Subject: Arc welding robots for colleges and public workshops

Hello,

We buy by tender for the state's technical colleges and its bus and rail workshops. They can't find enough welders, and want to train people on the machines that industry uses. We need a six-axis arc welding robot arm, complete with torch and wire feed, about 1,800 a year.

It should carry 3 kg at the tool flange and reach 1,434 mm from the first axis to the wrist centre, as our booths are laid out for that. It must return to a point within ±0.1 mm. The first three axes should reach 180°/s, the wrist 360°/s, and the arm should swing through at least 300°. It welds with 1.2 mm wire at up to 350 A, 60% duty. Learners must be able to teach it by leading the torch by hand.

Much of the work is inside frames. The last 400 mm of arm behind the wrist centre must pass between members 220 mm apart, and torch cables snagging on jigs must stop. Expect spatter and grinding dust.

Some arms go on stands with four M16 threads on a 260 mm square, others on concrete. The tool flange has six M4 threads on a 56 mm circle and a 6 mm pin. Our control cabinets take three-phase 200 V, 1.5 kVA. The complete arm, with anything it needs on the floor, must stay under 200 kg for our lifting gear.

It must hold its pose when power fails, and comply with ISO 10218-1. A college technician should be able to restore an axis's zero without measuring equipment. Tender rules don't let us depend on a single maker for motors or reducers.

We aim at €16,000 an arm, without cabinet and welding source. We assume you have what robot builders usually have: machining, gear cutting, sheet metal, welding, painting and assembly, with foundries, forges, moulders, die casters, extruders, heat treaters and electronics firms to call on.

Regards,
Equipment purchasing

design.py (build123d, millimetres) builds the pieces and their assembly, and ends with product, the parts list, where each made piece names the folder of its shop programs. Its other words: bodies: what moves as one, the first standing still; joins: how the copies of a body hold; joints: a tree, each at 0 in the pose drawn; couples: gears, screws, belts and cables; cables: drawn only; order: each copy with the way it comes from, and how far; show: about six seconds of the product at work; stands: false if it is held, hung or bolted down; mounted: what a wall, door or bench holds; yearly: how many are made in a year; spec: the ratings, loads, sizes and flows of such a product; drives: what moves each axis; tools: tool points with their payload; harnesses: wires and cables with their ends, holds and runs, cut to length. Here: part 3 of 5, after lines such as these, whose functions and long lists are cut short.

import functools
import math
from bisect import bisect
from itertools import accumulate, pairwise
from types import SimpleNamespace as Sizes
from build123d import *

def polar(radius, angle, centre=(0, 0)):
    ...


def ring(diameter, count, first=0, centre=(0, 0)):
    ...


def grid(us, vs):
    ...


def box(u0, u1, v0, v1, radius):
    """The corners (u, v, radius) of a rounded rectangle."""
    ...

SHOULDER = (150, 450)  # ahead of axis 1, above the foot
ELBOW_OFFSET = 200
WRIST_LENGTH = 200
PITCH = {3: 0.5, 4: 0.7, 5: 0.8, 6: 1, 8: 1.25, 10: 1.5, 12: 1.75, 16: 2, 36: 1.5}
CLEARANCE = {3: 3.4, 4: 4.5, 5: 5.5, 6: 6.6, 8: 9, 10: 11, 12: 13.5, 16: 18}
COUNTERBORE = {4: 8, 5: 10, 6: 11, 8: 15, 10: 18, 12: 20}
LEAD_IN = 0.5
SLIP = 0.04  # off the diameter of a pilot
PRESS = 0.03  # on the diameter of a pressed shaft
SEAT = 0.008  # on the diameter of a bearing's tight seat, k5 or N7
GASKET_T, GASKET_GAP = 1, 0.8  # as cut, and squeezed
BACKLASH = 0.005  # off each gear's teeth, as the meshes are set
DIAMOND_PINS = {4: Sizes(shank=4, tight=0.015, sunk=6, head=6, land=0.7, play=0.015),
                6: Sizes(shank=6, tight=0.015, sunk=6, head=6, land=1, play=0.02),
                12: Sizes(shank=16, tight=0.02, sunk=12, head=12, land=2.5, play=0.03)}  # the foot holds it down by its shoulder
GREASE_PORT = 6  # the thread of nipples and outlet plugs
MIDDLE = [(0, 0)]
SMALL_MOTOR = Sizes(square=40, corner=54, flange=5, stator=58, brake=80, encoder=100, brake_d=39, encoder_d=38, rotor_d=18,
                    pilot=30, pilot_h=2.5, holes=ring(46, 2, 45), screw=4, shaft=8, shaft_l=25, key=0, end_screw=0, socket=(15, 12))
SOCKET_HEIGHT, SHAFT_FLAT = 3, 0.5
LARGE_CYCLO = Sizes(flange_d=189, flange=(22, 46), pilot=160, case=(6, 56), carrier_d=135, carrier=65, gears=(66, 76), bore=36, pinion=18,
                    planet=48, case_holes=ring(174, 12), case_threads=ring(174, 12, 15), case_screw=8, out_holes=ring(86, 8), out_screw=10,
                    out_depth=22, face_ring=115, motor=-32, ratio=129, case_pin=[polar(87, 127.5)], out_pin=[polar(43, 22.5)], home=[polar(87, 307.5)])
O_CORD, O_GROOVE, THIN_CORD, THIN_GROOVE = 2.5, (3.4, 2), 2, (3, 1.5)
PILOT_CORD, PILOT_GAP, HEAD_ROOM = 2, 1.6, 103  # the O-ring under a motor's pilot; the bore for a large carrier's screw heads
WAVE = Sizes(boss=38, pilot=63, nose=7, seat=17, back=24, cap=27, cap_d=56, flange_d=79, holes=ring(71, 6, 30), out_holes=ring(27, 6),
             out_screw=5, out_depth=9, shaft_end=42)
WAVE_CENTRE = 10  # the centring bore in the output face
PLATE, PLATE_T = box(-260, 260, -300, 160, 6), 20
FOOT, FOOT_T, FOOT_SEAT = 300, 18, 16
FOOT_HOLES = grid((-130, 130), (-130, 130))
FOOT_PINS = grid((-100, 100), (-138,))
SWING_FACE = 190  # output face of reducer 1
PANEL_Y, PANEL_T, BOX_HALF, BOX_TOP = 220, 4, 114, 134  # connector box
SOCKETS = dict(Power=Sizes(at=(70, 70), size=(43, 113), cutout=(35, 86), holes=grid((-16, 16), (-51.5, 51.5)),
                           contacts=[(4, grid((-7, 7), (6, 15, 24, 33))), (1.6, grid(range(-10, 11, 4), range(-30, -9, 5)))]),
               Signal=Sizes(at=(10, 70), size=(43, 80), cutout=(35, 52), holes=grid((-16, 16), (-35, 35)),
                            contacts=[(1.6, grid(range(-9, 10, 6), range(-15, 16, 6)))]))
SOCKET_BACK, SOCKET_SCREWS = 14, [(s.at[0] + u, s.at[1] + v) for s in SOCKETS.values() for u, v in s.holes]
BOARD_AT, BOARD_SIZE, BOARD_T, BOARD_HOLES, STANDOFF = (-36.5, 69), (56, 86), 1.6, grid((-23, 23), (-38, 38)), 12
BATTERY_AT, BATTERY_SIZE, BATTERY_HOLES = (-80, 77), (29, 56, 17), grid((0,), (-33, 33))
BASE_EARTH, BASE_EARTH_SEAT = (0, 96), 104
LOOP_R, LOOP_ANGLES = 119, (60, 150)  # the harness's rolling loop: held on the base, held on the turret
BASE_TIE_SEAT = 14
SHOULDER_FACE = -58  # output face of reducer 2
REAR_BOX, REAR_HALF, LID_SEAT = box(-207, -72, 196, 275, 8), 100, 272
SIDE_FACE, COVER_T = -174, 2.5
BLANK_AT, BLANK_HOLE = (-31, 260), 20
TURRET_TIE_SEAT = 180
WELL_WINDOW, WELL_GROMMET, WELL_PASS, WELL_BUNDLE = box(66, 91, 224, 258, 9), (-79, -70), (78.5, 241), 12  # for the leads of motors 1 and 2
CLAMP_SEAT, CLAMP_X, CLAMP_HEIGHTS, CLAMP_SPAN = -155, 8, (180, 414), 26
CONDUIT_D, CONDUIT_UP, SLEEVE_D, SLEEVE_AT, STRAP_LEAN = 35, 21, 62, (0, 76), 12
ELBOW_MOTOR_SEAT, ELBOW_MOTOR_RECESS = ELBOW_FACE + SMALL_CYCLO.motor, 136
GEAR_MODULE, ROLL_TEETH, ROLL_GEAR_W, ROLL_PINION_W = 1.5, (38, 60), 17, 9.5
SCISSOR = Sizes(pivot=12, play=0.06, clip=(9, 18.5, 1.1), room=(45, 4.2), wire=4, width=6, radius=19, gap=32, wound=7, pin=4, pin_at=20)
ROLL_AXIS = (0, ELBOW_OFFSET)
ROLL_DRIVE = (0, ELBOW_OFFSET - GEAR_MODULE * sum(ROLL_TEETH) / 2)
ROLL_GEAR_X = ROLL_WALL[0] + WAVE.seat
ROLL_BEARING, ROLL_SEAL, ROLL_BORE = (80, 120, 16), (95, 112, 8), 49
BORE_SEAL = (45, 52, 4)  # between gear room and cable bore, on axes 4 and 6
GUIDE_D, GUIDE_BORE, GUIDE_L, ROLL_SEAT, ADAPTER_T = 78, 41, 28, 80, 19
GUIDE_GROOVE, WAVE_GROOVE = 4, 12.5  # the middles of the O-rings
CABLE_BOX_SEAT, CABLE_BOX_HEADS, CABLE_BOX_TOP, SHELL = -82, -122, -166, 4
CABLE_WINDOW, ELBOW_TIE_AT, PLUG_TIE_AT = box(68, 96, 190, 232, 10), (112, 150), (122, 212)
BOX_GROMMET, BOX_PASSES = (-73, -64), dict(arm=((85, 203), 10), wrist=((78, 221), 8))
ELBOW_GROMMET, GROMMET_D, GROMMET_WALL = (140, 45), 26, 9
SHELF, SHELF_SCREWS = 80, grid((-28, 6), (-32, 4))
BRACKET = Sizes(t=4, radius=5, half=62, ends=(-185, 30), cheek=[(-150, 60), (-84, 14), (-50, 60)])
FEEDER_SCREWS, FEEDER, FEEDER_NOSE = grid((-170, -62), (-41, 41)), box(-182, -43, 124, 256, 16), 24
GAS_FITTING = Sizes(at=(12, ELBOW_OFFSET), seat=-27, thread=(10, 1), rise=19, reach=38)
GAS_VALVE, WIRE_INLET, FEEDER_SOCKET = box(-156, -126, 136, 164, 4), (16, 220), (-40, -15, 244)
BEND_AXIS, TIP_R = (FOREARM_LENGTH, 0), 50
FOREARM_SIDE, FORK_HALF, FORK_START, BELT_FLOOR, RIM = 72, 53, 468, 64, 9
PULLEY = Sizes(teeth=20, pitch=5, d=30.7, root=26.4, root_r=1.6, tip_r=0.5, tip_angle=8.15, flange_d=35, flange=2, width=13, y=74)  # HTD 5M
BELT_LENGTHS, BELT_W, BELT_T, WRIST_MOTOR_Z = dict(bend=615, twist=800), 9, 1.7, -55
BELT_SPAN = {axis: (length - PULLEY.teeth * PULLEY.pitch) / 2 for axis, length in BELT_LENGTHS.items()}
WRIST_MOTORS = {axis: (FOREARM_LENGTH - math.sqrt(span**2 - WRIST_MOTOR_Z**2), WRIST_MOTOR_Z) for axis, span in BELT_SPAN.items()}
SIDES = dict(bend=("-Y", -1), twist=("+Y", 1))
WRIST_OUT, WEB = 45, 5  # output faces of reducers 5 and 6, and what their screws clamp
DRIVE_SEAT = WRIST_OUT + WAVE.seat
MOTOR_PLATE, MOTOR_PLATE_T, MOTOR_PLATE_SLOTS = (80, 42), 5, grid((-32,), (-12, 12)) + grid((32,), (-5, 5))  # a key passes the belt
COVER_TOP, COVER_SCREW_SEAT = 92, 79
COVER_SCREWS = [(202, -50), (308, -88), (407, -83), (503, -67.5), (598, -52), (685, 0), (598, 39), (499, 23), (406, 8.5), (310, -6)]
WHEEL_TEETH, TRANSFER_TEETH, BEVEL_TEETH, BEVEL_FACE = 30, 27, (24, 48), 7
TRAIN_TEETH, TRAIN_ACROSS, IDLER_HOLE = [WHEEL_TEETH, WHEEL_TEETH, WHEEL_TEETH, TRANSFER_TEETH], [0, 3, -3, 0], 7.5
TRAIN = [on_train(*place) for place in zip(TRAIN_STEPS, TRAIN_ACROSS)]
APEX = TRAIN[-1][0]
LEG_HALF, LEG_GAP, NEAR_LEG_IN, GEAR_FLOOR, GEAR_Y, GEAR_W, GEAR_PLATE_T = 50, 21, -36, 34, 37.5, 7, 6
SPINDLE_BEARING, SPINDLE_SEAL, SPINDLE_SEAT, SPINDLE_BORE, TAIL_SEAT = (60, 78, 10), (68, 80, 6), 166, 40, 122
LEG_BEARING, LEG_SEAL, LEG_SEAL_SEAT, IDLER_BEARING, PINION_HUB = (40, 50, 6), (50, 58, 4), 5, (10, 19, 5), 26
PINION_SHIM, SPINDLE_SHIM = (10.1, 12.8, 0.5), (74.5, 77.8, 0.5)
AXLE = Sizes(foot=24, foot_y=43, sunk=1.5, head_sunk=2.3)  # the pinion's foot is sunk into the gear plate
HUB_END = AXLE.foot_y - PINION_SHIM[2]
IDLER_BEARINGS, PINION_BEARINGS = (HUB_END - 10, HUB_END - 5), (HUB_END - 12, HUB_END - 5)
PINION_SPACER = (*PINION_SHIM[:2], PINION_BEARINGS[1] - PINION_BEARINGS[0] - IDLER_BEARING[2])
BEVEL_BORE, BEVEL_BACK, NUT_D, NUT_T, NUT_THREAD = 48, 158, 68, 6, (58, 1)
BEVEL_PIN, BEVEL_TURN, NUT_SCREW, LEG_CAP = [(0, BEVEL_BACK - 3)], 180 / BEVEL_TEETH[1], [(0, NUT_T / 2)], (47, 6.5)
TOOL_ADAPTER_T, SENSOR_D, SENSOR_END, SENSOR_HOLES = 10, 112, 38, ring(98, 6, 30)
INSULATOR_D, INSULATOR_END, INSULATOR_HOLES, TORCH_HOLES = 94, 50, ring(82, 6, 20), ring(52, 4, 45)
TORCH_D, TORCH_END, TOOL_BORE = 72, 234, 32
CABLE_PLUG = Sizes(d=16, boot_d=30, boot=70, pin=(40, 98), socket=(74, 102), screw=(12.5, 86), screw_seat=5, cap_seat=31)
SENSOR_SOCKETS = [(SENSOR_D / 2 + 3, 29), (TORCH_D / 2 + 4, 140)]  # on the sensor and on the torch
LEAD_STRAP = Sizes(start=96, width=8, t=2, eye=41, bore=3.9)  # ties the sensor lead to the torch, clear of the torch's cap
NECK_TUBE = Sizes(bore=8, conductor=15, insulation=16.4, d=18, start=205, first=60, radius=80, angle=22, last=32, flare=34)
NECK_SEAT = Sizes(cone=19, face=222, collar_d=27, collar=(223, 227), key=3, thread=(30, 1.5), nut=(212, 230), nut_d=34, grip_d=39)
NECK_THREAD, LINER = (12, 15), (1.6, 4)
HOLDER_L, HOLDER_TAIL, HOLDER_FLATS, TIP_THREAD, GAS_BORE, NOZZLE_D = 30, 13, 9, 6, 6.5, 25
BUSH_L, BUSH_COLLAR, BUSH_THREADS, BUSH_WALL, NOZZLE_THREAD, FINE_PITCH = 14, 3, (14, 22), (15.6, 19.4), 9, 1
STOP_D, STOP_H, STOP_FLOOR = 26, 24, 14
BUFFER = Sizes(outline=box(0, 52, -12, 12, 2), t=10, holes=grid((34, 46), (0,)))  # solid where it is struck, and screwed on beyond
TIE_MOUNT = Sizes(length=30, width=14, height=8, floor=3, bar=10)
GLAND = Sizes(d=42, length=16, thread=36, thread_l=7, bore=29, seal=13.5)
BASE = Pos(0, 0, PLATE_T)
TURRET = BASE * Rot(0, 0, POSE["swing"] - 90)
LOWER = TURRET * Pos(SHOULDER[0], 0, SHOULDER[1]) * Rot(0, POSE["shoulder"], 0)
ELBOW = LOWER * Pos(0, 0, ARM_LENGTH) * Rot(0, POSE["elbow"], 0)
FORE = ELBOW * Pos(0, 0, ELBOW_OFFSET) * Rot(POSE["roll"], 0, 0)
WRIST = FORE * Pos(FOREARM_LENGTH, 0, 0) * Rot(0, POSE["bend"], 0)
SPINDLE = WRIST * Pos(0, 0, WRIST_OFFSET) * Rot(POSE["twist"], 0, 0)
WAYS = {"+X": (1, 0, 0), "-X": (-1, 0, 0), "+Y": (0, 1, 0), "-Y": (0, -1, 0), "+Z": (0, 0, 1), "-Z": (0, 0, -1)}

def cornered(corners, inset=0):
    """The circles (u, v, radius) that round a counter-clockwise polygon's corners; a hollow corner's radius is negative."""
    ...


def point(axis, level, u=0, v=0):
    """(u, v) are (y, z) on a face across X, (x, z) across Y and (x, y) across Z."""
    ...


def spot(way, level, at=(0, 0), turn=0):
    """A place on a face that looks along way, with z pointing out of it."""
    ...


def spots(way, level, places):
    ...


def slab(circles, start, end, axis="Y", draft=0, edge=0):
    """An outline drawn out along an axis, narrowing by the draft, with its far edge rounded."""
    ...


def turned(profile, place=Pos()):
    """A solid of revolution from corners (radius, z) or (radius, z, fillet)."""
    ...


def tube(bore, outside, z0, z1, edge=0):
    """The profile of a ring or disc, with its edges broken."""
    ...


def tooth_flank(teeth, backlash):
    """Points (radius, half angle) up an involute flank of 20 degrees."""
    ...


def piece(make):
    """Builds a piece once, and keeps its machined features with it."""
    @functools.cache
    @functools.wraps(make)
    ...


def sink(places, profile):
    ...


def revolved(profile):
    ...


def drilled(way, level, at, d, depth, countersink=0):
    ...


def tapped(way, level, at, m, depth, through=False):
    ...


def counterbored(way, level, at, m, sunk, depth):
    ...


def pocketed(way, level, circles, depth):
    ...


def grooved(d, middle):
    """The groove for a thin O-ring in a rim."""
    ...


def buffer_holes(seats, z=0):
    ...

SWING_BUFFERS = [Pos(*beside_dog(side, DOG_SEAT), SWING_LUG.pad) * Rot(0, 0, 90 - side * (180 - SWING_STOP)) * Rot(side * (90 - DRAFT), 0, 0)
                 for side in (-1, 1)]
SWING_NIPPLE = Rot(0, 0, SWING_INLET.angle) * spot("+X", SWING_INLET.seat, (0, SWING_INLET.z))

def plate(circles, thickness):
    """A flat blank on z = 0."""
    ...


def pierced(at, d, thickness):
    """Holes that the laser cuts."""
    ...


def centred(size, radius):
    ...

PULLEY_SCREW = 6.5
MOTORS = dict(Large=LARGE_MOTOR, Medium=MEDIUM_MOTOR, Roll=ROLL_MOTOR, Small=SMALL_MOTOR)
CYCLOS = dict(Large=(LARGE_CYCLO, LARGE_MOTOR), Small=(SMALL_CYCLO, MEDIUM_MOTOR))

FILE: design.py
def motor_sockets(m):
    """The mouths (x, z) of the power socket and of the encoder socket."""
    return [(m.square / 2 + SOCKET_HEIGHT, m.stator - 14), (m.square / 2 + SOCKET_HEIGHT, (m.brake + m.encoder) / 2)]


def socket(mouth, d, root):
    place = spot("+X", mouth[0], (0, mouth[1]))
    add(turned([(0, root - mouth[0]), (d / 2 + 1, root - mouth[0]), (d / 2 + 1, 0), (d / 2, 0), (d / 2, -2), (0, -2)], place))


@piece
def make_motor_stator(size):
    m = MOTORS[size]
    with BuildPart() as stator:
        with BuildSketch():
            Rectangle(m.square, m.square)
            Circle(m.corner / 2, mode=Mode.INTERSECT)
        extrude(amount=m.stator)
        with BuildSketch(Plane.XY.offset(m.flange)):  # room for the screws
            with PolarLocations(math.hypot(*m.holes[0]) + 10, 4, 45):
                SlotCenterToCenter(20, 2.2 * m.screw)
        extrude(amount=m.stator, mode=Mode.SUBTRACT)
        if m.key:
            with BuildSketch(Plane.XY.offset(m.flange + 6)):  # cooling grooves
                with PolarLocations(m.square / 2, 4):
                    with GridLocations(1, m.square / 11, 1, 5):
                        Rectangle(6, m.square / 26)
            extrude(amount=m.stator - m.flange - 34, mode=Mode.SUBTRACT)
        add(turned(tube(0, m.pilot - SLIP, -m.pilot_h, 1, LEAD_IN)))
        pierced(m.holes, CLEARANCE[m.screw], m.flange)
        socket(motor_sockets(m)[0], m.socket[0], m.square / 2 - 3)
        sink([Pos()], tube(0, m.shaft + 0.06, -m.pilot_h, m.stator))
        sink([Pos()], tube(0, m.rotor_d + 1, m.flange, m.stator - m.flange))
    return stator.part


@piece
def make_motor_rotor(size):
    m = MOTORS[size]
    with BuildPart() as rotor:
        revolved(tube(0, m.shaft - 0.01, -m.shaft_l, m.brake + 8, LEAD_IN))
        add(turned(tube(0, m.rotor_d, m.flange + 0.1, m.stator - m.flange - 0.1)))  # magnets
        add(turned(tube(0, 0.7 * m.brake_d, m.stator + 2, m.stator + 6)))  # brake disc
        add(turned(tube(0, 0.6 * m.encoder_d, m.brake + 5, m.brake + 7)))  # code disc
        if m.key:
            with Locations((m.shaft / 2, 0, -m.shaft_l + 14)):
                Box(m.key - 1, m.key - 0.02, 22)
            sink([Pos()], tube(0, m.end_screw, -m.shaft_l, 16 - m.shaft_l))
        else:
            with Locations((m.shaft - SHAFT_FLAT, 0, -m.shaft_l)):
                Box(m.shaft, m.shaft, 36, mode=Mode.SUBTRACT)
    return rotor.part


@piece
def make_motor_brake(size):
    m = MOTORS[size]
    r, room, bore = m.brake_d / 2, 0.35 * m.brake_d + 1, m.shaft / 2 + 0.5
    with BuildPart() as brake:
        revolved([(room, m.stator), (r, m.stator), (r, m.brake, r / 10), (bore, m.brake), (bore, m.stator + 6.3), (room, m.stator + 6.3)])
    return brake.part


@piece
def make_motor_encoder(size):
    m = MOTORS[size]
    r, room = m.encoder_d / 2, 0.3 * m.encoder_d + 2
    with BuildPart() as encoder:
        revolved([(room, m.brake), (r, m.brake), (r - 1, m.encoder, r / 8), (0, m.encoder), (0, m.brake + 10), (room, m.brake + 10)])
        socket(motor_sockets(m)[1], m.socket[1], r - 4)
    return encoder.part


@piece
def make_cyclo_case(size):
    unit, _ = CYCLOS[size]
    inner, pilot, outer, (low, high) = unit.carrier_d / 2 + 0.03, (unit.pilot - SLIP) / 2, unit.flange_d / 2, unit.case
    with BuildPart() as case:
        revolved([(inner, low), (pilot, low), (pilot, unit.flange[0]), (outer, unit.flange[0]), (outer, unit.flange[1]), (pilot, unit.flange[1]),
                  (pilot, high - 1), (pilot - 1, high), (inner, high)])
        sink([Pos()], tube(0, unit.carrier_d + 8.1, low + 9.95, high - 9.95))  # ring of pins, between the main bearings
        sink([Pos()], tube(unit.pilot - 2 * O_GROOVE[1], unit.flange_d, high - 3 - O_GROOVE[0], high - 3))
        drilled("+Z", unit.flange[1], unit.case_holes, CLEARANCE[unit.case_screw], unit.flange[1] - unit.flange[0])
        drilled("+Z", unit.flange[1], unit.case_pin + unit.home, 6, unit.flange[1] - unit.flange[0])
        if unit.case_threads:
            tapped("+Z", unit.flange[1], unit.case_threads, unit.case_screw, unit.flange[1] - unit.flange[0], through=True)
    return case.part


@piece
def make_cyclo_carrier(size):
    unit, _ = CYCLOS[size]
    with BuildPart() as carrier:
        revolved(tube(unit.bore, unit.carrier_d - SLIP, 0, unit.carrier, LEAD_IN))
        add(turned(tube(unit.carrier_d - 10, unit.carrier_d + 8, unit.case[0] + 10, unit.case[1] - 10)))  # lobed discs
        with PolarLocations((unit.pinion + unit.planet) / 2 + 0.2, 3, 90):  # crankshafts and their spur gears
            add(turned([(0, unit.carrier - 1), (7, unit.carrier - 1), (7, unit.gears[0]), (unit.planet / 2, unit.gears[0]),
                        (unit.planet / 2, unit.gears[1] - 1), (7, unit.gears[1] - 1), (7, unit.gears[1]), (0, unit.gears[1])]))
        sink([Pos()], tube(unit.face_ring - 0.4, unit.face_ring - 0.4 + 2 * O_GROOVE[0], 0, O_GROOVE[1]))
        pierced(unit.out_holes, unit.out_screw, unit.out_depth)
        pierced(unit.out_pin, 6, 7)
    return carrier.part


@piece
def make_input_gear(size):
    """It lies as its motor does, with z = 0 on the motor's flange."""
    unit, m = CYCLOS[size]
    end = max(abs(z - unit.motor) for z in unit.gears)
    hub, hub_end, bore, hole = m.shaft / 2 + 6, m.shaft_l + 4, m.shaft / 2, CLEARANCE[m.end_screw] / 2
    seat, head = input_screw(size)[0], COUNTERBORE[m.end_screw] / 2
    with BuildPart() as gear:
        revolved([(head, -end), (unit.pinion / 2, -end), (unit.pinion / 2, -hub_end), (hub, -hub_end), (hub, -8), (bore, -8), (bore, -m.shaft_l),
                  (hole, -m.shaft_l), (hole, -seat), (head, -seat)])
        with Locations((bore, 0, -m.shaft_l / 2)):
            Box(m.key - 0.6, m.key, m.shaft_l - 2, mode=Mode.SUBTRACT)
    return gear.part


def input_screw(size):
    """How far the head of an input gear's screw lies from the motor's flange, and the screw's length."""
    length = dict(Large=70, Small=20)[size]
    return CYCLOS[size][1].shaft_l + length - 12, length


@piece
def make_wave_case(sealed):
    w, pilot = WAVE, (WAVE.pilot - SLIP) / 2
    cap = (w.cap_d - SLIP) / 2
    with BuildPart() as case:
        revolved([(w.boss / 2 + 0.3, w.nose), (pilot - LEAD_IN, w.nose), (pilot, w.nose + LEAD_IN), (pilot, w.seat), (w.flange_d / 2, w.seat),
                  (w.flange_d / 2, w.back), (cap, w.back), (cap, w.cap), (8.03, w.cap), (8.03, w.back - 0.9), (22.2, w.back - 0.9), (22.2, 16.05),
                  (27.03, 16.05), (27.03, 8.95), (w.boss / 2 + 0.3, 8.95)])
        drilled("+Z", w.back, w.holes, CLEARANCE[4], w.back - w.seat)
        if sealed:
            grooved(w.pilot, WAVE_GROOVE)
    return case.part


@piece
def make_wave_output():
    r = (WAVE.boss - SLIP) / 2
    with BuildPart() as output:  # output flange, crossed roller ring and flexible cup
        revolved([(WAVE_CENTRE / 2, 0), (r - LEAD_IN, 0), (r, LEAD_IN), (r, 9), (27, 9), (27, 16), (22, 16), (22, 23), (21.2, 23), (21.2, 16.9),
                  (0, 16.9), (0, 3), (WAVE_CENTRE / 2, 3)])
        pierced(WAVE.out_holes, WAVE.out_screw, WAVE.out_depth)
    return output.part


@piece
def make_wave_generator(stub):
    """With a stub shaft for a pulley, or with a hub for the motor's shaft."""
    d = SMALL_MOTOR.shaft
    with BuildPart() as generator:
        revolved([(0, 17), (21.15, 17), (21.15, 23), (8, 23), (8, 29 if stub else 33), (0, 29 if stub else 33)])
        with BuildSketch(Plane.XY.offset(17.5)):
            Circle(d / 2 - 0.005 * stub)
            with Locations((d - SHAFT_FLAT, 0)):
                Rectangle(d, d, mode=Mode.SUBTRACT)
        extrude(amount=WAVE.shaft_end - 17.5, mode=Mode.ADD if stub else Mode.SUBTRACT)
    return generator.part


def bevel_teeth(teeth):
    """Adds the teeth of one wheel of the bevel pair, apex at the origin, and gives toe and heel of its root cone."""
    cone = GEAR_MODULE * math.hypot(*BEVEL_TEETH) / 2
    angle, toe = math.asin(GEAR_MODULE * teeth / 2 / cone), 1 - BEVEL_FACE / cone
    virtual = teeth / math.cos(angle)
    on_heel = lambda h, w=0: Vector(cone * math.sin(angle) + h * math.cos(angle), w, cone * math.cos(angle) - h * math.sin(angle))
    flank = [polar(r, a, (-GEAR_MODULE * virtual / 2, 0)) for r, a in tooth_flank(virtual, BACKLASH)]
    flank[0] = (flank[0][0] - 0.3, flank[0][1])
    heel = [on_heel(h, w) for h, w in flank] + [on_heel(h, -w) for h, w in flank[::-1]]
    tooth = Solid.make_loft([Wire.make_polygon([p * f for p in heel]) for f in (toe + 0.005, 0.995)], ruled=True)
    with PolarLocations(0, teeth):
        add(tooth)
    root = on_heel(-1.25 * GEAR_MODULE)
    return (root.X * toe, root.Z * toe), (root.X, root.Z)


@piece
def make_bevel_ring():
    with BuildPart() as gear:
        toe, heel = bevel_teeth(BEVEL_TEETH[1])
        revolved([(BEVEL_BORE / 2, toe[1]), toe, heel, (heel[0], BEVEL_BACK - APEX), (BEVEL_BORE / 2, BEVEL_BACK - APEX)])
        sink([Pos(0, 0, -APEX) * Rot(0, 0, -BEVEL_TURN) * spot("+X", 0, *BEVEL_PIN)], tube(0, 3, 0, heel[0] + 1))
    return gear.part


@piece
def make_bevel_pinion():
    seat, hub, inner = (IDLER_BEARING[1] - SEAT) / 2, (PINION_HUB + PRESS) / 2, PINION_BEARINGS[0] + IDLER_BEARING[2]
    with BuildPart() as gear:  # its bearing seats have this size once the transfer gear is pressed on
        toe, heel = bevel_teeth(BEVEL_TEETH[0])
        revolved([(seat, toe[1]), toe, heel, (heel[0], GEAR_Y), (hub, GEAR_Y), (hub, HUB_END), (seat, HUB_END),
                  (seat, PINION_BEARINGS[1]), (seat - 1, PINION_BEARINGS[1]), (seat - 1, inner), (seat, inner)])
    return gear.part


@piece
def make_belt(axis):
    with BuildPart() as belt:
        with BuildSketch():
            with Locations((-BELT_SPAN[axis] / 2, 0)):
                SlotCenterToCenter(BELT_SPAN[axis], PULLEY.d + 2 * BELT_T)
                SlotCenterToCenter(BELT_SPAN[axis], PULLEY.d, mode=Mode.SUBTRACT)
        extrude(amount=BELT_W / 2, both=True)
    return belt.part


@piece
def make_panel_socket(name):
    s = SOCKETS[name]
    width, length = s.size[0], s.size[1] - 20
    with BuildPart() as housing:
        plate(cornered(centred(s.size, 4)), 4)
        add(slab(cornered(centred((width, length), 5)), 4, 28, "Z"))
        add(slab(cornered(centred(s.cutout, 2.5), 0.5), -SOCKET_BACK - PANEL_T, 0, "Z"))
        for side in (-1, 1):  # locking levers, on their pivots
            add(slab([(side * 8, 14, 5), (side * (length / 2 - 8), 36, 4)], -width / 2 - 7, width / 2 + 7, "X"))
        add(slab(cornered(centred((width + 8, length), 0)), 28, 45, "Z"), mode=Mode.SUBTRACT)
        pocketed("+Z", 28, cornered(centred(s.cutout, 3)), 20)
        for d, places in s.contacts:
            with Locations(*spots("+Z", 14, places)):
                Cylinder(d / 2, 12)
        pierced(s.holes, CLEARANCE[4], 4)
    return housing.part


@piece
def make_buffer_pad():
    with BuildPart() as pad:
        plate(cornered(BUFFER.outline), BUFFER.t)
        pierced(BUFFER.holes, CLEARANCE[5], BUFFER.t)
    return pad.part


@piece
def make_well_grommet():
    with BuildPart() as grommet:
        add(slab(cornered(WELL_WINDOW, -0.3), *WELL_GROMMET, "X"))
        sink([spot("+X", 0, WELL_PASS)], tube(0, WELL_BUNDLE, *WELL_GROMMET))
    return grommet.part


@piece
def make_battery_pack():
    with BuildPart() as pack:
        add(slab(cornered(centred(BATTERY_SIZE, 5)), 0, BATTERY_SIZE[2], "Z", edge=4))
        plate(cornered(centred((10, BATTERY_SIZE[1] + 18), 3)), 2)
        pierced(BATTERY_HOLES, CLEARANCE[3], 2)
    return pack.part


@piece
def make_stop_pad():
    with BuildPart() as pad:
        revolved([(5.25, 0), (STOP_D / 2, 0), (STOP_D / 2, STOP_H, 2), (8.5, STOP_H), (8.5, STOP_FLOOR), (5.25, STOP_FLOOR)])
    return pad.part


@piece
def make_tie_mount():
    t = TIE_MOUNT
    with BuildPart() as mount:
        plate(cornered(box(-7, t.bar + 7, -t.width / 2, t.width / 2, 3)), t.height)
        with Locations((t.bar, 0, 4)):
            Box(6, t.width, 3, mode=Mode.SUBTRACT)
        counterbored("+Z", t.height, MIDDLE, 5, t.height - t.floor, t.height)
    return mount.part


@piece
def make_gland(grip):
    g = GLAND
    with BuildPart() as gland:
        revolved([(g.bore / 2, -g.thread_l), (g.thread / 2, -g.thread_l), (g.thread / 2, 0), (g.d / 2, 0), (g.d / 2, g.length, 1),
                  (grip / 2, g.length), (grip / 2, 3), (g.bore / 2, 3)])
    return gland.part


@piece
def make_gland_seal():
    with BuildPart() as seal:  # it grips the wires where the conduit ends
        revolved(tube(GLAND.seal, GLAND.bore + 2, -GLAND.thread_l, 3, 1.5))
    return seal.part


@piece
def make_grommet():
    r, back = GROMMET_D / 2, -GROMMET_WALL
    with BuildPart() as grommet:
        revolved([(4, back - 2), (r + 1.5, back - 2), (r + 1.5, back), (r, back), (r, 0), (r + 3, 0), (r + 3, 3, 2), (4, 3)])
    return grommet.part


@piece
def make_box_grommet():
    with BuildPart() as grommet:
        add(slab(cornered(CABLE_WINDOW, -0.3), *BOX_GROMMET))
        for place, d in BOX_PASSES.values():
            sink([spot("+Y", 0, place)], tube(0, d, *BOX_GROMMET))
    return grommet.part


@piece
def make_blanking_plug(hole=BLANK_HOLE):
    r = hole / 2
    with BuildPart() as plug:
        revolved([(r - 1.5, -6), (r - LEAD_IN, -6), (r + 0.2, -5), (r + 0.2, 0), (r + 3, 0), (r + 3, 3, 2), (0, 3.5), (0, 1), (r - 1.5, 1)])
    return plug.part


@piece
def make_conduit_clamp():
    with BuildPart() as clamp:
        with BuildSketch(Plane.XZ):
            Rectangle(2 * CLAMP_SPAN + 16, 8, align=(Align.CENTER, Align.MIN))
            Rectangle(CONDUIT_D + 5, SLEEVE_AT[1] - 26, align=(Align.CENTER, Align.MIN))
            with Locations((0, CONDUIT_UP)):
                Circle(CONDUIT_D / 2, mode=Mode.SUBTRACT)
            with Locations(SLEEVE_AT):
                Circle(SLEEVE_D / 2 - 1.5, mode=Mode.SUBTRACT)
        extrude(amount=9, both=True)
        sink([Rot(0, 0, STRAP_LEAN) * spot("+Y", 0, SLEEVE_AT)], tube(SLEEVE_D, SLEEVE_D + 4.2, -5.1, 5.1))
        pierced(grid((-CLAMP_SPAN, CLAMP_SPAN), (0,)), CLEARANCE[6], 8)
    return clamp.part


GAS_PORT = spot("-Y", GAS_FITTING.seat, GAS_FITTING.at)


@piece
def make_gas_fitting():
    g, branch = GAS_FITTING, spot("-X", 0, (0, GAS_FITTING.rise))
    with BuildPart() as fitting:
        revolved([(0, -6), (g.thread[0] / 2, -6), (g.thread[0] / 2, 0), (7, 0), (7, g.rise + 8, 2), (0, g.rise + 8)])
        add(turned(tube(0, 12, 0, g.reach, LEAD_IN), branch))
        with BuildSketch(Plane(branch).offset(10)):  # union nut
            RegularPolygon(8, 6, major_radius=False)
        extrude(amount=12)
        sink([branch], tube(0, 5, 0, g.reach))
        sink([Pos()], tube(0, GAS_BORE, -6, g.rise + 3))
    return fitting.part


@piece
def make_wire_feeder():
    foot, wire = SHELF + BRACKET.t, ELBOW_OFFSET
    with BuildPart() as feeder:
        add(slab(cornered(box(-180, -52, -50, 50, 6)), foot, foot + 6, "Z"))  # insulating foot
        add(slab(cornered(box(-172, -60, -26, 26, 8)), foot + 6, FEEDER[0][1] + 5, "Z"))
        for side in (-1, 1):
            add(slab(cornered(FEEDER), 0, side * 31, edge=6))
        add(turned([(0, 30), (44, 30), (44, 62, 4), (36, 62), (36, 160, 8), (0, 160)], spot("+Y", 0, (-114, 186))))  # gear motor
        for x in (-134, -94):
            for z in (wire - 15.5, wire + 15.5):
                add(turned([(0, 30), (15, 30), (15, 41), (5, 41), (5, 45), (0, 45)], spot("-Y", 0, (x, z))))  # feed rolls
            add(turned([(0, 250), (5, 250), (5, 266), (11, 266), (12, 292, 3), (0, 292)], Pos(x, -14)))  # pressure knobs
        add(turned([(0, -47), (34, -47), (34, -14, 3), (25, -10), (23, FEEDER_NOSE, 3), (0, FEEDER_NOSE)], spot("+X", 0, ROLL_AXIS)))
        add(turned(tube(0, 16, 180, 204, 1), spot("-X", 0, WIRE_INLET)))
        add(slab(cornered(GAS_VALVE), -30, -54, edge=3))
        add(turned(tube(0, 16, -8, 0), GAS_PORT))
        sink([GAS_PORT], tube(0, GAS_FITTING.thread[0], -7, 0))
        with Locations((0, FEEDER_SOCKET[1])):
            socket(FEEDER_SOCKET[::2], 12, FEEDER_SOCKET[0] - 15)
        drilled("+Z", foot + 6, FEEDER_SCREWS, CLEARANCE[6], 6)
    return feeder.part


@piece
def make_force_sensor():
    r, start = SENSOR_D / 2, TOOL_ADAPTER_T
    with BuildPart() as sensor:
        revolved([(TOOL_BORE / 2, start), (r, start, 2), (r, start + 9), (r - 1, start + 9), (r - 1, start + 11), (r, start + 11), (r, SENSOR_END, 2),
                  (TOOL_BORE / 2, SENSOR_END)])
        counterbored("+Z", SENSOR_END, SENSOR_HOLES, 4, 17, SENSOR_END - start)
        sink(spots("+Z", SENSOR_END, INSULATOR_HOLES), tube(0, 4, -10, 0))
        add(slab(cornered(box(-r - 7, -r + 6, -26, 26, 4)), start + 12, SENSOR_END - 3, "Z"))  # electronics
        socket(SENSOR_SOCKETS[0], 8, r - 2)
    return sensor.part


def cable_pin():
    p = CABLE_PLUG
    return [(0, p.pin[0]), (11, p.pin[0]), (11, p.boot - 6), (p.d / 2, p.boot - 6), (p.d / 2, p.pin[1] - 1), (p.d / 2 - 1, p.pin[1]), (0, p.pin[1])]


@piece
def make_cable_pin():
    with BuildPart() as pin:
        revolved(cable_pin())
        pierced(MIDDLE, GAS_BORE, CABLE_PLUG.pin[1])
    return pin.part


@piece
def make_cable_boot():
    with BuildPart() as boot:  # it insulates the cable's end all through sensor and disc
        revolved(tube(LINER[1], CABLE_PLUG.boot_d, 0, CABLE_PLUG.boot, 1))
        sink([Pos()], cable_pin())
    return boot.part


def torch_core():
    (mouth, floor), s = CABLE_PLUG.socket, NECK_SEAT
    return [(0, mouth), (18, mouth), (18, floor), (7, floor), (7, NECK_TUBE.start - 3), (s.thread[0] / 2, NECK_TUBE.start - 3),
            (s.thread[0] / 2, s.face), (0, s.face)]


def neck_cone(start):
    """The cone's flank, from a height to the torch's face."""
    small, large = NECK_TUBE.conductor / 2, NECK_SEAT.cone / 2
    return [(small + (large - small) * (start - NECK_TUBE.start) / (NECK_SEAT.face - NECK_TUBE.start), start), (large, NECK_SEAT.face)]


def neck_key(play=0, room=0):
    s, half = NECK_SEAT, (NECK_SEAT.key + play) / 2
    return slab(cornered(box(s.cone / 2 + 1 - room, s.collar_d / 2 + room, -half, half, 0)), s.face, s.collar[1] - 1 + room, "Z")


def clamp_screw_room():
    sink([spot("+X", CABLE_PLUG.screw_seat, CABLE_PLUG.screw)], tube(0, COUNTERBORE[6], 0, TORCH_D))


@piece
def make_torch_core():
    p, floor = CABLE_PLUG, NECK_TUBE.start - 1
    with BuildPart() as core:
        revolved(torch_core())
        sink([Pos()], [(0, 0), (p.d / 2, 0), (p.d / 2, p.pin[1]), (GAS_BORE / 2, p.pin[1]), (GAS_BORE / 2, floor), *neck_cone(floor), (0, NECK_SEAT.face)])
        add(neck_key())
        add(slab(cornered(box(-0.5, 0.5, 0, 20, 0)), 0, p.pin[1] - 4, "Z"), mode=Mode.SUBTRACT)
        sink([spot("+X", 0, p.screw)], [(0, -18), (3, -18), (3, 0), (CLEARANCE[6] / 2, 0), (CLEARANCE[6] / 2, 18), (0, 18)])
        clamp_screw_room()
    return core.part


@piece
def make_torch_body():
    r, p, end = TORCH_D / 2, CABLE_PLUG, NECK_SEAT.nut[0] - 1
    with BuildPart() as torch:  # the insulating shell round the core
        revolved([(p.boot_d / 2 + 0.1, INSULATOR_END), (r, INSULATOR_END), (r, 76), (r + 1, 78), (r + 1, 156, 3), (r - 3, 160), (r - 1, 166), (r - 5, 172),
                  (r - 3, 178), (r - 7, 184), (23, end + 6, 2), (20, end + 6), (20, end), (0, end), (0, p.socket[0]), (p.boot_d / 2 + 0.1, p.socket[0])])
        sink([Pos()], torch_core())
        sink(spots("+Z", INSULATOR_END, TORCH_HOLES), tube(0, 5, 0, 13))
        clamp_screw_room()
        sink([spot("-X", 0, p.screw)], tube(0, CLEARANCE[6], 0, 14))
        sink([spot("+X", p.cap_seat, p.screw)], tube(0, COUNTERBORE[6] + 7, 0, 10))
        socket(SENSOR_SOCKETS[1], 8, r - 2)
    return torch.part


def neck_end():
    n = NECK_TUBE
    along, across = polar(n.radius, n.angle - 90, (n.start + n.first, n.radius))
    return Pos(across, 0, along) * Rot(0, n.angle, 0) * Pos(0, 0, n.last)


def bent_tube(bore, outside, start, beyond=0):
    """A tube along the neck, from a height to beyond the neck's end."""
    n = NECK_TUBE
    with BuildPart(mode=Mode.PRIVATE) as bent:
        with BuildLine(Plane.XZ):
            first = Line((0, start), (0, n.start + n.first))
            bend = JernArc(first @ 1, first % 1, n.radius, -n.angle)
            PolarLine(bend @ 1, n.last + beyond, 90 - n.angle)
        with BuildSketch(Plane.XY.offset(start)):
            Circle(outside / 2)
            Circle(bore / 2, mode=Mode.SUBTRACT)
        sweep()
    return bent.part


@piece
def make_torch_neck():
    n, s = NECK_TUBE, NECK_SEAT
    with BuildPart() as conductor:
        revolved([(n.bore / 2, n.start), *neck_cone(n.start), (s.cone / 2, s.collar[0]), (s.collar_d / 2, s.collar[0]), (s.collar_d / 2, s.collar[1]),
                  (n.bore / 2, s.collar[1])])
        add(bent_tube(n.bore, n.conductor, s.collar[1]))
        add(neck_key(0.01, 0.4), mode=Mode.SUBTRACT)
        sink([neck_end()], tube(0, NECK_THREAD[0], -NECK_THREAD[1], 0))  # for the tip holder
    return conductor.part


@piece
def make_neck_insulation():
    with BuildPart() as insulation:
        add(bent_tube(NECK_TUBE.conductor, NECK_TUBE.insulation, NECK_SEAT.collar[1]))
    return insulation.part


@piece
def make_neck_jacket():
    n, top = NECK_TUBE, TORCH_END + 1
    bore, foot = n.insulation / 2, n.start + n.first - 1
    with BuildPart() as jacket:
        revolved([(n.flare / 2 - 1, top), (n.flare / 2, top), (n.flare / 2, top + 3), (n.d / 2, foot), (bore, foot), (n.flare / 2 - 1, top + 3)])
        add(bent_tube(n.insulation, n.d, foot, -4))
    return jacket.part


@piece
def make_neck_nut():
    s = NECK_SEAT
    with BuildPart() as nut:
        revolved([(s.thread[0] / 2, s.nut[0]), (s.nut_d / 2, s.nut[0]), (s.nut_d / 2, s.nut[1]), (9, s.nut[1]), (9, s.collar[1]),
                  (s.thread[0] / 2, s.collar[1])])
    return nut.part


@piece
def make_nut_grip():
    s, bore = NECK_SEAT, NECK_TUBE.insulation / 2 + 0.1
    with BuildPart() as grip:
        revolved([(s.nut_d / 2, s.nut[0]), (s.grip_d / 2, s.nut[0]), (s.grip_d / 2, TORCH_END, 2), (bore, TORCH_END), (bore, s.nut[1]),
                  (s.nut_d / 2, s.nut[1])])
        sink(spots("+Z", 0, ring(s.grip_d + 4, 12)), tube(0, 6, s.nut[0] + 6, TORCH_END))  # flutes
    return grip.part


@piece
def make_neck_liner():
    with BuildPart() as liner:
        add(bent_tube(*LINER, 1, HOLDER_L - TIP_THREAD))
    return liner.part


@piece
def make_nozzle_insulator():
    (bore, outside), r, jacket = (d / 2 for d in BUSH_WALL), NOZZLE_D / 2, NECK_TUBE.d / 2 + 0.1
    with BuildPart() as bush:  # its skirt laps the neck's jacket
        revolved([(jacket, -8), (r - 2, -8), (r, -4), (r, BUSH_COLLAR), (outside, BUSH_COLLAR), (outside, BUSH_L), (bore, BUSH_L), (bore, 0), (jacket, 0)])
    return bush.part


@piece
def make_contact_tip():
    with BuildPart() as tip:
        revolved([(1.5, -6), (3, -6), (3, 0), (4, 0), (4, 20), (2, 28), (0.7, 28), (0.7, -3)])
    return tip.part


@piece
def make_lead_strap():
    s = LEAD_STRAP
    with BuildPart() as strap:  # its small loop closes over the sensor lead
        revolved(tube(TORCH_D + 2, TORCH_D + 2 + 2 * s.t, 0, s.width))
        add(turned(tube(0, s.bore + 3, 0, s.width), Pos(s.eye, 0, 0)))
        pierced([(s.eye, 0)], s.bore, s.width)
    return strap.part


# ================================================================ pieces
BLUE, BLACK, STEEL = "#1f35b4 paint", "black paint", "steel"
CAST, ALLOY, SHEET, LIGHT = "aluminium A356", "alloy steel 42CrMo4", "steel DC01", "aluminium 6061-T6"
PIECES = {name: {"folder": name.lower().replace(" ", "_"), "material": material, "finish": finish} for name, material, finish in [
    ("Floor plate", "mild steel S235", "#6f7a5c paint"), ("Base", "cast iron", BLUE), ("Connector panel", SHEET, BLUE),
    ("Panel gasket", "rubber NBR", "black rubber"), ("Encoder board", "FR4", "green plastic"), ("Turret", "ductile iron", BLUE),
    ("Swing dog", ALLOY, "blackened steel"), ("Side cover", SHEET, BLUE), ("Side plate", SHEET, BLUE), ("Turret lid", SHEET, BLUE),
    ("Inlet box", LIGHT, BLUE), ("Shipping bracket", "structural steel S355", "#e6d200 paint"), ("Lower arm", CAST, BLUE),
    ("Elbow housing", CAST, BLUE), ("Cable box", CAST, BLUE), ("Feeder bracket", "structural steel S355", BLUE), ("Roll shaft", ALLOY, STEEL),
    ("Roll gear", ALLOY, STEEL), ("Roll pinion", ALLOY, STEEL), ("Bearing retainer", LIGHT, BLUE), ("Guide bush", LIGHT, "aluminium"),
    ("Scissor gear", ALLOY, STEEL), ("Scissor spring", "spring steel", STEEL), ("Seal sleeve", ALLOY, STEEL),
    ("Motor adapter", LIGHT, "aluminium"), ("Forearm", CAST, BLUE), ("Near forearm cover", CAST, BLUE), ("Far forearm cover", CAST, BLUE),
    *((f"{cover} gasket", "rubber NBR", "black rubber") for cover in ("Lid", "Side", "Cable box", "Forearm")),
    ("Motor plate", "mild steel S235", "zinc steel"), ("Belt pulley", LIGHT, "aluminium"),
    ("Wrist body", CAST, BLUE), ("Gear plate", "aluminium 7075-T6", BLUE), ("Sun gear", ALLOY, STEEL), ("Idler gear", ALLOY, STEEL),
    ("Transfer gear", ALLOY, STEEL), ("Idler axle", ALLOY, STEEL), ("Pinion axle", ALLOY, STEEL), ("Spindle", ALLOY, STEEL),
    ("Locknut", "steel C45", "blackened steel"), ("Nose ring", LIGHT, BLUE), ("Sensor adapter", LIGHT, BLACK),
    ("Insulating disc", "phenolic laminate", "black plastic"), ("Tip holder", "brass C360", "brass"), ("Gas nozzle", "copper", "copper")]}


def threads(at, m, z0, z1):
    return [{"male": False, "d": m, "pitch": PITCH[m], "from": [x, y, z0], "to": [x, y, z1]} for x, y in at]


def male(m, length):
    return [{"male": True, "d": m, "pitch": PITCH[m], "from": [0, 0, 0], "to": [0, 0, -length]}]


def thread(is_male, d, pitch, z0, z1, place=Pos()):
    ends = [list((place * Pos(0, 0, z)).position) for z in (z0, z1)]
    return [{"male": is_male, "d": d, "pitch": pitch, "from": ends[0], "to": ends[1]}]


def planned(name, *sizes):
    """A thread that is turned on a made piece."""
    PIECES[name].setdefault("threads", []).extend(thread(*sizes))


planned("Spindle", True, *NUT_THREAD, BEVEL_BACK, SPINDLE_SEAT - 1.5)
planned("Locknut", False, *NUT_THREAD, 0, NUT_T)
planned("Tip holder", True, 12, PITCH[12], -3, -HOLDER_TAIL)
planned("Tip holder", True, BUSH_THREADS[0], FINE_PITCH, 0, BUSH_L)
planned("Gas nozzle", False, BUSH_THREADS[1], FINE_PITCH, 0, BUSH_L - BUSH_COLLAR + 2)


def bought(name, sold_as, material=None, finish=None, grams=None, tapped_holes=None):
    facts = dict(bought=sold_as, material=material, finish=finish, grams=grams, threads=tapped_holes)
    PIECES[name] = {key: value for key, value in facts.items() if value}


for size, rating, masses in [("Large", "1.6 kW 5 N m 8.5 A, 3000 rpm rated and 5000 at most,", (4300, 1500, 1300, 300)), ("Medium", "600 W 1.9 N m, 3000 rpm rated and 5000 at most,", (2500, 900, 800, 250)),
                             ("Roll", "150 W 0.48 N m, 3000 rpm rated and 6000 at most,", (420, 130, 190, 60)),
                             ("Small", "100 W 0.32 N m, 3000 rpm rated and 6000 at most,", (350, 100, 190, 60))]:
    motor, sold = MOTORS[size], f"AC servo motor 200 V {rating} with 24 V brake and absolute encoder"
    if size in ("Large", "Medium"):  # its shaft stands in the reducer's grease
        sold += ", and an oil seal on the shaft"
    end_thread = motor.end_screw and threads(MIDDLE, motor.end_screw, -motor.shaft_l, 16 - motor.shaft_l)
    bought(f"{size} motor stator", sold, "aluminium", BLACK, masses[0])
    bought(f"{size} motor rotor", sold, "steel", STEEL, masses[1], end_thread)
    bought(f"{size} motor brake", sold, "steel", BLACK, masses[2])
    bought(f"{size} motor encoder", sold, "aluminium", "black plastic", masses[3])
for size, rating, masses in [("Large", "RV-80N class, 784 N m", (3500, 5800, 300)), ("Small", "RV-20E class, 167 N m", (1700, 3000, 110))]:
    unit, motor = CYCLOS[size]
    sold = f"two-stage cycloidal reducer, {rating}, {unit.ratio}:1, flanges drilled and tapped to order"
    bought(f"{size} pilot O-ring", f"ORING {motor.pilot - 2 * PILOT_CORD - 1}x{PILOT_CORD}", "rubber NBR")
    bought(f"{size} reducer case", sold, "steel", BLUE, masses[0], threads(unit.case_threads, unit.case_screw, *unit.flange[::-1]))
    bought(f"{size} reducer carrier", sold, "steel", STEEL, masses[1], threads(unit.out_holes, unit.out_screw, 0, unit.out_depth))
    bought(f"{size} input gear", sold, "steel", STEEL, masses[2])
    bought(f"{size} case O-ring", f"ORING {unit.pilot - 2 * O_GROOVE[1]}x{O_CORD}", "rubber NBR")
    bought(f"{size} face O-ring", f"ORING {unit.face_ring}x{O_CORD}", "rubber NBR")
WAVE_RATIOS = dict(roll=50, bend=80, twist=30)
for axis, ratio in WAVE_RATIOS.items():
    sold = f"strain wave reducer size 17, {ratio}:1, with crossed roller output bearing"
    bought(f"{axis.title()} reducer case", sold, "steel", STEEL, 280)
    bought(f"{axis.title()} flexspline", sold, "steel", STEEL, 170, threads(WAVE.out_holes, WAVE.out_screw, 0, WAVE.out_depth))
    bought(f"{axis.title()} wave generator", sold, "steel", STEEL, 60)
for name, sold, masses in [("Roll", "crossed roller bearing RB8016, 80 x 120 x 16", (230, 470)),
                           ("Spindle", "angular contact ball bearing 71812, 60 x 78 x 10, of a preloaded back-to-back pair", (40, 65)),
                           ("Leg", "sealed ball bearing 6708, 40 x 50 x 6", (8, 15)), ("Idler", "BEARING 6800", (None, None))]:
    bought(f"{name} bearing inner ring", sold, "steel", STEEL, masses[0])
    bought(f"{name} bearing outer ring", sold, "steel", STEEL, masses[1])
for name, seal, grams in [("Roll", ROLL_SEAL, 35), ("Spindle", SPINDLE_SEAL, 12), ("Leg", LEG_SEAL, 5), ("Bore", BORE_SEAL, 4)]:
    bought(f"{name} seal", "radial lip seal {} x {} x {}".format(*seal), "rubber NBR", "black rubber", grams)
for axis, length in BELT_LENGTHS.items():
    bought(f"{axis.title()} belt", f"toothed belt HTD {length}-5M-{BELT_W}", "rubber CR", "black rubber", length // 30)
BEVEL_SET = "lapped bevel gear set, module 1.5, {} and {} teeth, hardened, with ground seats".format(*BEVEL_TEETH)
bought("Bevel pinion", BEVEL_SET, "steel", STEEL, 40)
bought("Bevel ring", BEVEL_SET, "steel", STEEL, 200)
for name, shim, grams in [("Pinion", PINION_SHIM, 0.2), ("Spindle", SPINDLE_SHIM, 1.5)]:
    bought(f"{name} shim", "shim ring {} x {} x {}, chosen in steps of 0.01".format(*shim), "steel", STEEL, grams)
bought("Pinion spacer", "ground spacer ring {} x {} x {:g}, chosen in steps of 0.01".format(*PINION_SPACER), "steel", STEEL, 0.8)
bought("Scissor clip", f"DIN6799 {SCISSOR.clip[0]}")
for name, d in [("Guide", GUIDE_D), ("Roll reducer", WAVE.pilot)]:
    bought(f"{name} O-ring", f"ORING {d - 2 * THIN_GROOVE[1]:g}x{THIN_CORD}", "rubber NBR")
bought("Grease nipple", "grease nipple DIN 71412 A, M6", "steel", "zinc steel", 3, male(GREASE_PORT, 5))
bought("Power socket", "heavy-duty bulkhead socket size 16B with levers and leading earth, 400 V, 8 pins 40 A and 30 pins 10 A", "aluminium", "grey paint", 260)
bought("Signal socket", "heavy-duty bulkhead socket size 6B with levers, 24 pins, 250 V 10 A", "aluminium", "grey paint", 150)
bought("Buffer pad", "polyurethane buffer pad 52 x 24 x 10, 92 Shore A, with steel sleeves in its holes", "polyurethane", "black plastic", 18)
bought("Skirt seal", "self-adhesive felt sealing strip 4 x 4, oiled", "felt", "black felt", 5)
bought("Well grommet", "split cable entry grommet 25 x 34", "rubber NBR", "black rubber", 8)
bought("Box grommet", "split cable entry grommet 28 x 42, for two bundles", "rubber NBR", "black rubber", 11)
bought("Battery pack", "lithium battery pack 3.6 V 5 Ah, in holder with leads", "ABS", "black plastic", 55)
bought("Standoff", f"STANDOFF M3x{STANDOFF}")
bought("Stop pad", "polyurethane buffer 26 x 24 with steel sleeve", "steel", "black plastic", 25)
bought("Tie mount", "screw-on cable tie mount M5", "PA6", "black plastic", 2)
bought("Gland", "conduit gland M36 x 1.5", "PA6", "black plastic", 18, male(GLAND.thread, GLAND.thread_l))
bought("Gland seal", "split sealing and strain relief insert of the conduit gland, for 12 to 14", "rubber NBR", "black rubber", 6)
bought("Bundle gland", "cable gland M36 x 1.5 with three-hole insert", "PA6", "black plastic", 22, male(GLAND.thread, GLAND.thread_l))
bought("Grommet", "split cable grommet 26", "rubber NBR", "black rubber", 5)
bought("Blanking plug", "blanking plug 20", "rubber EPDM", "#9a9a98 plastic", 2)
bought("Inlet plug", "blanking plug 20, black", "rubber EPDM", "black rubber", 2)
bought("Conduit clamp", "hinged conduit clamp 35 with tie saddle", "PA6", "black plastic", 25)
bought("Bundle strap", "cable tie 10 x 300", "PA6", "white plastic", 5)
bought("Wire feeder", "four-roll robot wire feeder 24 V 90 W with gas valve, and torch socket with six control contacts wired to an M12", "aluminium", "#1c1d1b paint", 4600,
       thread(False, *GAS_FITTING.thread, 0, -7, GAS_PORT))
bought("Gas fitting", "swivel elbow M10 x 1 with union nut for hose 10", "brass", "brass", 45, thread(True, *GAS_FITTING.thread, 0, -6))
bought("Force sensor", "six-axis force and torque sensor 24 V 2 W, hollow", "aluminium", BLACK, 550,
       threads(INSULATOR_HOLES, 4, SENSOR_END, SENSOR_END - 10))
TORCH = "through-arm MIG torch mount 350 A, insulated, with shock sensor, pinch socket for the cable and keyed cone seat for the neck"
bought("Torch body", TORCH, "PA6-GF30", "black plastic", 560, threads(TORCH_HOLES, 5, INSULATOR_END, INSULATOR_END + 13))

bought("Torch core", TORCH, "brass", "brass", 390, thread(True, *NECK_SEAT.thread, NECK_SEAT.nut[0] - 1, NECK_SEAT.face)
       + thread(False, 6, PITCH[6], -0.5, -13, spot("+X", 0, CABLE_PLUG.screw)))
bought("Torch cap", f"blanking plug {COUNTERBORE[6]}, black", "rubber EPDM", "black rubber", 1)
bought("Lead strap", "releasable double-loop cable tie 8 x 300", "PA6", "black plastic", 5)
PLUG = "moulded plug of the torch cable: power pin 350 A with gas way, in a keyed insulating boot with six control contacts"
bought("Cable pin", PLUG, "brass", "brass", 120)
bought("Cable boot", PLUG, "PA6", "black plastic", 45)
SWAN_NECK = "insulated MIG swan neck 350 A, 22 degrees, with keyed cone and captive nut"
bought("Torch neck", SWAN_NECK, "copper", "copper", 150, thread(False, NECK_THREAD[0], PITCH[12], 0, -NECK_THREAD[1], neck_end()))
bought("Neck insulation", SWAN_NECK, "glass fibre", "white plastic", 6)
bought("Neck jacket", SWAN_NECK, "stainless steel 304", STEEL, 42)
bought("Neck nut", SWAN_NECK, "brass", "brass", 42, thread(False, *NECK_SEAT.thread, NECK_SEAT.nut[0], NECK_SEAT.collar[1] - 1))
bought("Nut grip", SWAN_NECK, "bakelite", "black plastic", 11)
INSULATOR = "MIG nozzle insulator, glass-bonded mica for 500 C, moulded between brass sleeves M14 x 1 and M22 x 1"
bought("Nozzle insulator", INSULATOR, "mica", "#d9d4c4 plastic", 9)
bought("Holder sleeve", INSULATOR, "brass", "brass", 4, thread(False, BUSH_THREADS[0], FINE_PITCH, 0, BUSH_L - 1))
bought("Nozzle sleeve", INSULATOR, "brass", "brass", 6, thread(True, BUSH_THREADS[1], FINE_PITCH, BUSH_COLLAR, BUSH_COLLAR + NOZZLE_THREAD))
bought("Neck liner", "steel coil liner {} x {} for 1.2 wire".format(*LINER), "steel", STEEL, 22)
PIECES["Neck liner"]["flexible"] = True
bought("Contact tip", "MIG contact tip M6 for 1.2 wire", "copper", "copper", 10, male(6, 6))
bought("Leg cap", "rubber-coated sealing cap {} x {}".format(*LEG_CAP), "rubber NBR", "black rubber", 14)
bought("Foot washer", "ISO7089 M16")
bought("Feeder nut", "ISO7040 M6")
for d, length in [(12, 36), (10, 12), (6, 12), (4, 12), (4, 6), (3, 12)]:
    bought(f"Dowel {d}x{length}", f"ISO2338 {d}x{length}")
for d, grams in [(4, 1), (6, 2), (12, 25)]:
    bought(f"Diamond pin {d}", f"diamond locating pin, hardened and ground, head {d} f7, shank {DIAMOND_PINS[d].shank} r6", "steel", STEEL, grams)

# ================================================================ places, bodies and order of assembly
IDLERS = ["idler 1", "idler 2"]
FRAMES = {"base": BASE, "turret": TURRET, "lower arm": LOWER, "elbow housing": ELBOW, "forearm": FORE, "wrist": WRIST, "flange": SPINDLE,
          "swing rotor": TURRET, "shoulder rotor": TURRET, "elbow rotor": ELBOW, "roll rotor": ELBOW, "roll pinion": ELBOW,
          "bend rotor": FORE, "bend input": FORE, "twist rotor": FORE, "twist input": FORE,
          "sun gear": WRIST, **dict.fromkeys(IDLERS, WRIST), "bevel pinion": WRIST}
PLACES, BODIES, PINNED = {}, {body: [] for body in FRAMES}, []
HERE, FLIP = Pos(), Rot(180, 0, 0)
SCREW_NAMES = {"ISO4762": "Cap screw", "ISO7380": "Button screw", "ISO10642": "Countersunk screw", "ISO4026": "Set screw"}


def at(frame, *xyz):
    return [round(v, 3) for v in (frame * Pos(*xyz)).position]


def toward(frame, way):
    return [round(v, 6) for v in ((frame * Pos(WAYS.get(way, way))).position - frame.position).normalized()]


def put(name, body, places=HERE, way=None, travel=60):
    """Places copies in their link's frame and gives their step; they come along way, or along their own +z."""
    places, copies = [FRAMES[body] * p for p in (places if isinstance(places, list) else [places])], []
    for place in places:
        PLACES.setdefault(name, []).append(place)
        copies.append(f"{name}-{len(PLACES[name])}")
    BODIES[body] += copies
    return {"put": copies, "from": toward(FRAMES[body], way) if way else toward(places[0], "+Z"), "travel": travel}


def screws(m, length, body, places, standard="ISO4762"):
    # cap screws are class 12.9; all go in with thread locker, and grease plugs with sealant, which the joins don't list
    name = f"{SCREW_NAMES[standard]} M{m}x{length}"
    bought(name, f"{standard} M{m}x{length}", finish="zinc steel" if standard == "ISO7380" else "blackened steel")
    return put(name, body, places, travel=length + 15)


def together(first, *others):
    return {**first, "put": [copy for step in (first, *others) for copy in step["put"]]}


def aside(name, frame, way, travel, steps):
    """A group that is built on the bench and then put on."""
    return [{"group": name, "steps": steps}, {"put": ["@" + name], "from": toward(frame, way), "travel": travel}]


def on(place, z, holes=MIDDLE, flip=HERE):
    return [place * Pos(x, y, z) * flip for x, y in holes]


def motor_unit(size, body, rotor, place, way=None, travel=130):
    return together(*(put(f"{size} motor {part}", rotor if part == "rotor" else body, place, way, travel)
                      for part in ("stator", "rotor", "brake", "encoder")))


def main_motor(axis, size, gear, body, place, way, length):
    """The motor of axis 1, 2 or 3 gets its input gear, and goes in as one."""
    m, rotor, (seat, long) = MOTORS[size], f"{axis} rotor", input_screw(gear)
    inward = tuple(-v for v in WAYS[way])
    seal = put(f"{gear} pilot O-ring", body, on(place, -m.pilot_h - PILOT_GAP / 2))
    return [seal, *aside(f"{axis} motor", FRAMES[body], way, 440 if way == "+Z" else 240, [
        motor_unit(size, body, rotor, place), put(f"{gear} input gear", rotor, place, inward),
        screws(m.end_screw, long, rotor, on(place, -seat, flip=FLIP))]), screws(m.screw, length, body, on(place, m.flange, m.holes))]


def cyclo_unit(axis, size, place, case_on, carrier_on, way):
    """A cycloidal reducer with its two O-rings; place is in the frame of the whole."""
    unit = CYCLOS[size][0]
    case, carrier = FRAMES[case_on].inverse() * place, FRAMES[carrier_on].inverse() * place
    case, carrier = (Pos(p.position) * spot("-Z" if axis == "swing" else "-Y" if axis == "shoulder" else "+Y", 0) for p in (case, carrier))
    return aside(f"{axis} reducer", FRAMES[case_on], way, 100, [
        together(put(f"{size} reducer case", case_on, case), put(f"{size} reducer carrier", carrier_on, carrier)),
        put(f"{size} case O-ring", case_on, on(case, unit.case[1] - 3 - O_GROOVE[0] / 2)),
        put(f"{size} face O-ring", carrier_on, on(carrier, O_GROOVE[1] / 2, flip=FLIP))])


def bearing(name, inner_on, outer_on, place, way=None):
    """place is in the frame of the outer ring's link."""
    return together(put(f"{name} bearing outer ring", outer_on, place, way),
                    put(f"{name} bearing inner ring", inner_on, FRAMES[inner_on].inverse() * FRAMES[outer_on] * place))


def wave_unit(axis, case_on, case, output_on, output, input_on, generator):
    name = axis.title()
    return together(put(f"{name} reducer case", case_on, case), put(f"{name} flexspline", output_on, output),
                    put(f"{name} wave generator", input_on, generator))


def stop_pad(body, place):
    return [put("Stop pad", body, place), screws(10, 30, body, on(place, STOP_FLOOR))]


def buffers(body, seats):
    return [step for seat in seats for step in (put("Buffer pad", body, seat, travel=15), screws(5, 16, body, buffer_holes([seat], BUFFER.t), "ISO7380"))]


def dowel(host, body, way, face, places):
    """A pin that is pressed half way into a face, and clocks the next piece."""
    step = put("Dowel 6x12", body, spots(way, face - 6 * sum(WAYS[way]), places), travel=15)
    PINNED.extend((copy, host) for copy in step["put"])
    return step


def diamond_pin(host, body, way, face, place, centre=(0, 0), d=6):
    """It clocks the next piece about a pilot or round pin at centre, and leaves the distance to it free."""
    seat = Plane(point(way, face, *place), x_dir=point(way, 0, place[0] - centre[0], place[1] - centre[1]), z_dir=WAYS[way])
    step = put(f"Diamond pin {d}", body, seat.location, travel=2.5 * d)
    PINNED.append((*step["put"], host))
    return step


def conduit_gland(body, place):
    return [put(name, body, place, travel=25) for name in ("Gland", "Gland seal")]


def tie_mount(body, place):
    return [put("Tie mount", body, place, travel=20), screws(5, 10, body, on(place, TIE_MOUNT.floor), "ISO7380")]


def pulley(body, place, way):
    grub = place * spot("+X", SMALL_MOTOR.shaft / 2 - SHAFT_FLAT + 8, (0, PULLEY_SCREW))
    return [put("Belt pulley", body, place, way), screws(4, 8, body, grub, "ISO4026")]


def belt_drive(axis):
    """A wrist motor on its slotted plate, both pulleys and the belt."""
    (way, side), centre = SIDES[axis], WRIST_MOTORS[axis]
    inward, seat = "+Y" if side < 0 else "-Y", spot(way, side * DRIVE_SEAT, centre)
    slope = math.degrees(math.asin(-WRIST_MOTOR_Z / BELT_SPAN[axis]))
    belt = put(f"{axis.title()} belt", "forearm", spot("-Y", side * (PULLEY.y + PULLEY.width / 2), BEND_AXIS, slope))
    return [*aside(f"{axis} motor", FORE, way, 130, [
                put("Motor plate", "forearm", seat), motor_unit("Small", "forearm", f"{axis} rotor", MOTOR_PLACES[axis], inward),
                screws(4, 10, "forearm", on(seat * FLIP, SMALL_MOTOR.flange, SMALL_MOTOR.holes))]),
            screws(4, 12, "forearm", on(seat, MOTOR_PLATE_T, MOTOR_PLATE_SLOTS)),
            *pulley(f"{axis} input", spot(way, side * PULLEY.y, BEND_AXIS), way),
            *pulley(f"{axis} rotor", spot(inward, side * (PULLEY.y + PULLEY.width + 0.5), centre), way),
            {"put": belt["put"], "in_place": "wound"}]


def forearm_side(axis, name):
    way, side = SIDES[axis]
    return [put("Forearm gasket", "forearm", spot("-Y", side * (FOREARM_SIDE + GASKET_GAP / 2) + GASKET_T / 2), way),
            put(name, "forearm", Pos(0, side * GASKET_GAP, 0), way),
            screws(4, 16, "forearm", spots(way, side * (COVER_SCREW_SEAT + GASKET_GAP), COVER_SCREWS))]


def in_train(k, y):
    """The place of the wrist train's gear k, turned so that its teeth mesh."""
    tooth = 0
    for (a, b), (driver, driven) in zip(pairwise(TRAIN[:k + 1]), pairwise(TRAIN_TEETH)):
        mesh = math.degrees(math.atan2(b[1] - a[1], b[0] - a[0]))
        tooth = mesh + 180 + (180 - (tooth - mesh) * driver) / driven
    return spot("+Y", y, TRAIN[k], -tooth)


def idler(k):
    body = IDLERS[k - 1]
    return [*aside(body, WRIST, "-Y", 30, [
                put("Idler gear", body, in_train(k, GEAR_Y)), *(bearing("Idler", "wrist", body, in_train(k, y)) for y in IDLER_BEARINGS),
                put("Idler axle", "wrist", in_train(k, 0))]),
            screws(6, 12, "wrist", in_train(k, WRIST_OUT + GEAR_PLATE_T - AXLE.head_sunk), "ISO7380")]


def nipple(body, place):
    return put("Grease nipple", body, place, travel=15)


INSIDE = PANEL_Y + GASKET_GAP
OUTSIDE = INSIDE + PANEL_T
BOARD = spot("-Y", OUTSIDE - STANDOFF, BOARD_AT)
BASE_TIE = spot("+Z", BASE_TIE_SEAT, polar(LOOP_R, LOOP_ANGLES[0]), LOOP_ANGLES[0] - 90)
TURRET_TIE = spot("-Z", TURRET_TIE_SEAT, polar(LOOP_R, LOOP_ANGLES[1]), 102 - LOOP_ANGLES[1])
ELBOW_TIE, PLUG_TIE = spot("-Y", CABLE_BOX_SEAT, ELBOW_TIE_AT, 105), spot("-Y", CABLE_BOX_SEAT, PLUG_TIE_AT, 90)
MOTOR_PLACES = dict(
    swing=spot("+Z", SWING_FACE - LARGE_CYCLO.motor, turn=90), shoulder=spot("+Y", SHOULDER_FACE - LARGE_CYCLO.motor, SHOULDER, 90),
    elbow=spot("+Y", ELBOW_MOTOR_SEAT), roll=spot("-X", ROLL_GEAR_X - WAVE.back - ADAPTER_T, ROLL_DRIVE, 180),
    **{axis: spot(way, side * DRIVE_SEAT, WRIST_MOTORS[axis]) * FLIP for axis, (way, side) in SIDES.items()})
CLAMPS = spots("-Y", CLAMP_SEAT, grid((CLAMP_X,), CLAMP_HEIGHTS))
STRAPS = [clamp * Rot(0, 0, STRAP_LEAN) * spot("+Y", 0, SLEEVE_AT) for clamp in CLAMPS]
LID_FACE, COVER_FACE, ON_GASKET = LID_SEAT + GASKET_GAP, SIDE_FACE - GASKET_GAP, Pos(0, -GASKET_GAP, 0)
SQUEEZE = (GASKET_T - GASKET_GAP) / 2
INLET_PLACE = Pos(0, 0, LID_FACE + COVER_T)
ALONG = spot("+X", 0)
TOOL = spot("+X", WRIST_LENGTH)
TORCH_HEAD = TOOL * neck_end()
ROLL_UNIT = spot("-X", ROLL_GEAR_X, ROLL_DRIVE)
SCISSOR_FACE = ROLL_UNIT * Pos(0, 0, -ROLL_PINION_W)

ORDER = [
    # base and axis 1
    put("Floor plate", "base", Pos(0, 0, -PLATE_T)),
    put("Dowel 12x36", "base", spot("+Z", -18, FOOT_PINS[0])),
    diamond_pin("Floor plate-1", "base", "+Z", 0, FOOT_PINS[1], FOOT_PINS[0], 12),
    put("Base", "base"),
    put("Foot washer", "base", spots("+Z", FOOT_SEAT, FOOT_HOLES)),
    screws(16, 35, "base", spots("+Z", FOOT_SEAT + 3, FOOT_HOLES)),
    nipple("base", SWING_NIPPLE),
    screws(4, 8, "base", spots("+Y", BASE_EARTH_SEAT + 1, [BASE_EARTH]), "ISO7380"),  # earth; tightened once its lead is laid
    *buffers("base", SWING_BUFFERS),
    *tie_mount("base", BASE_TIE),
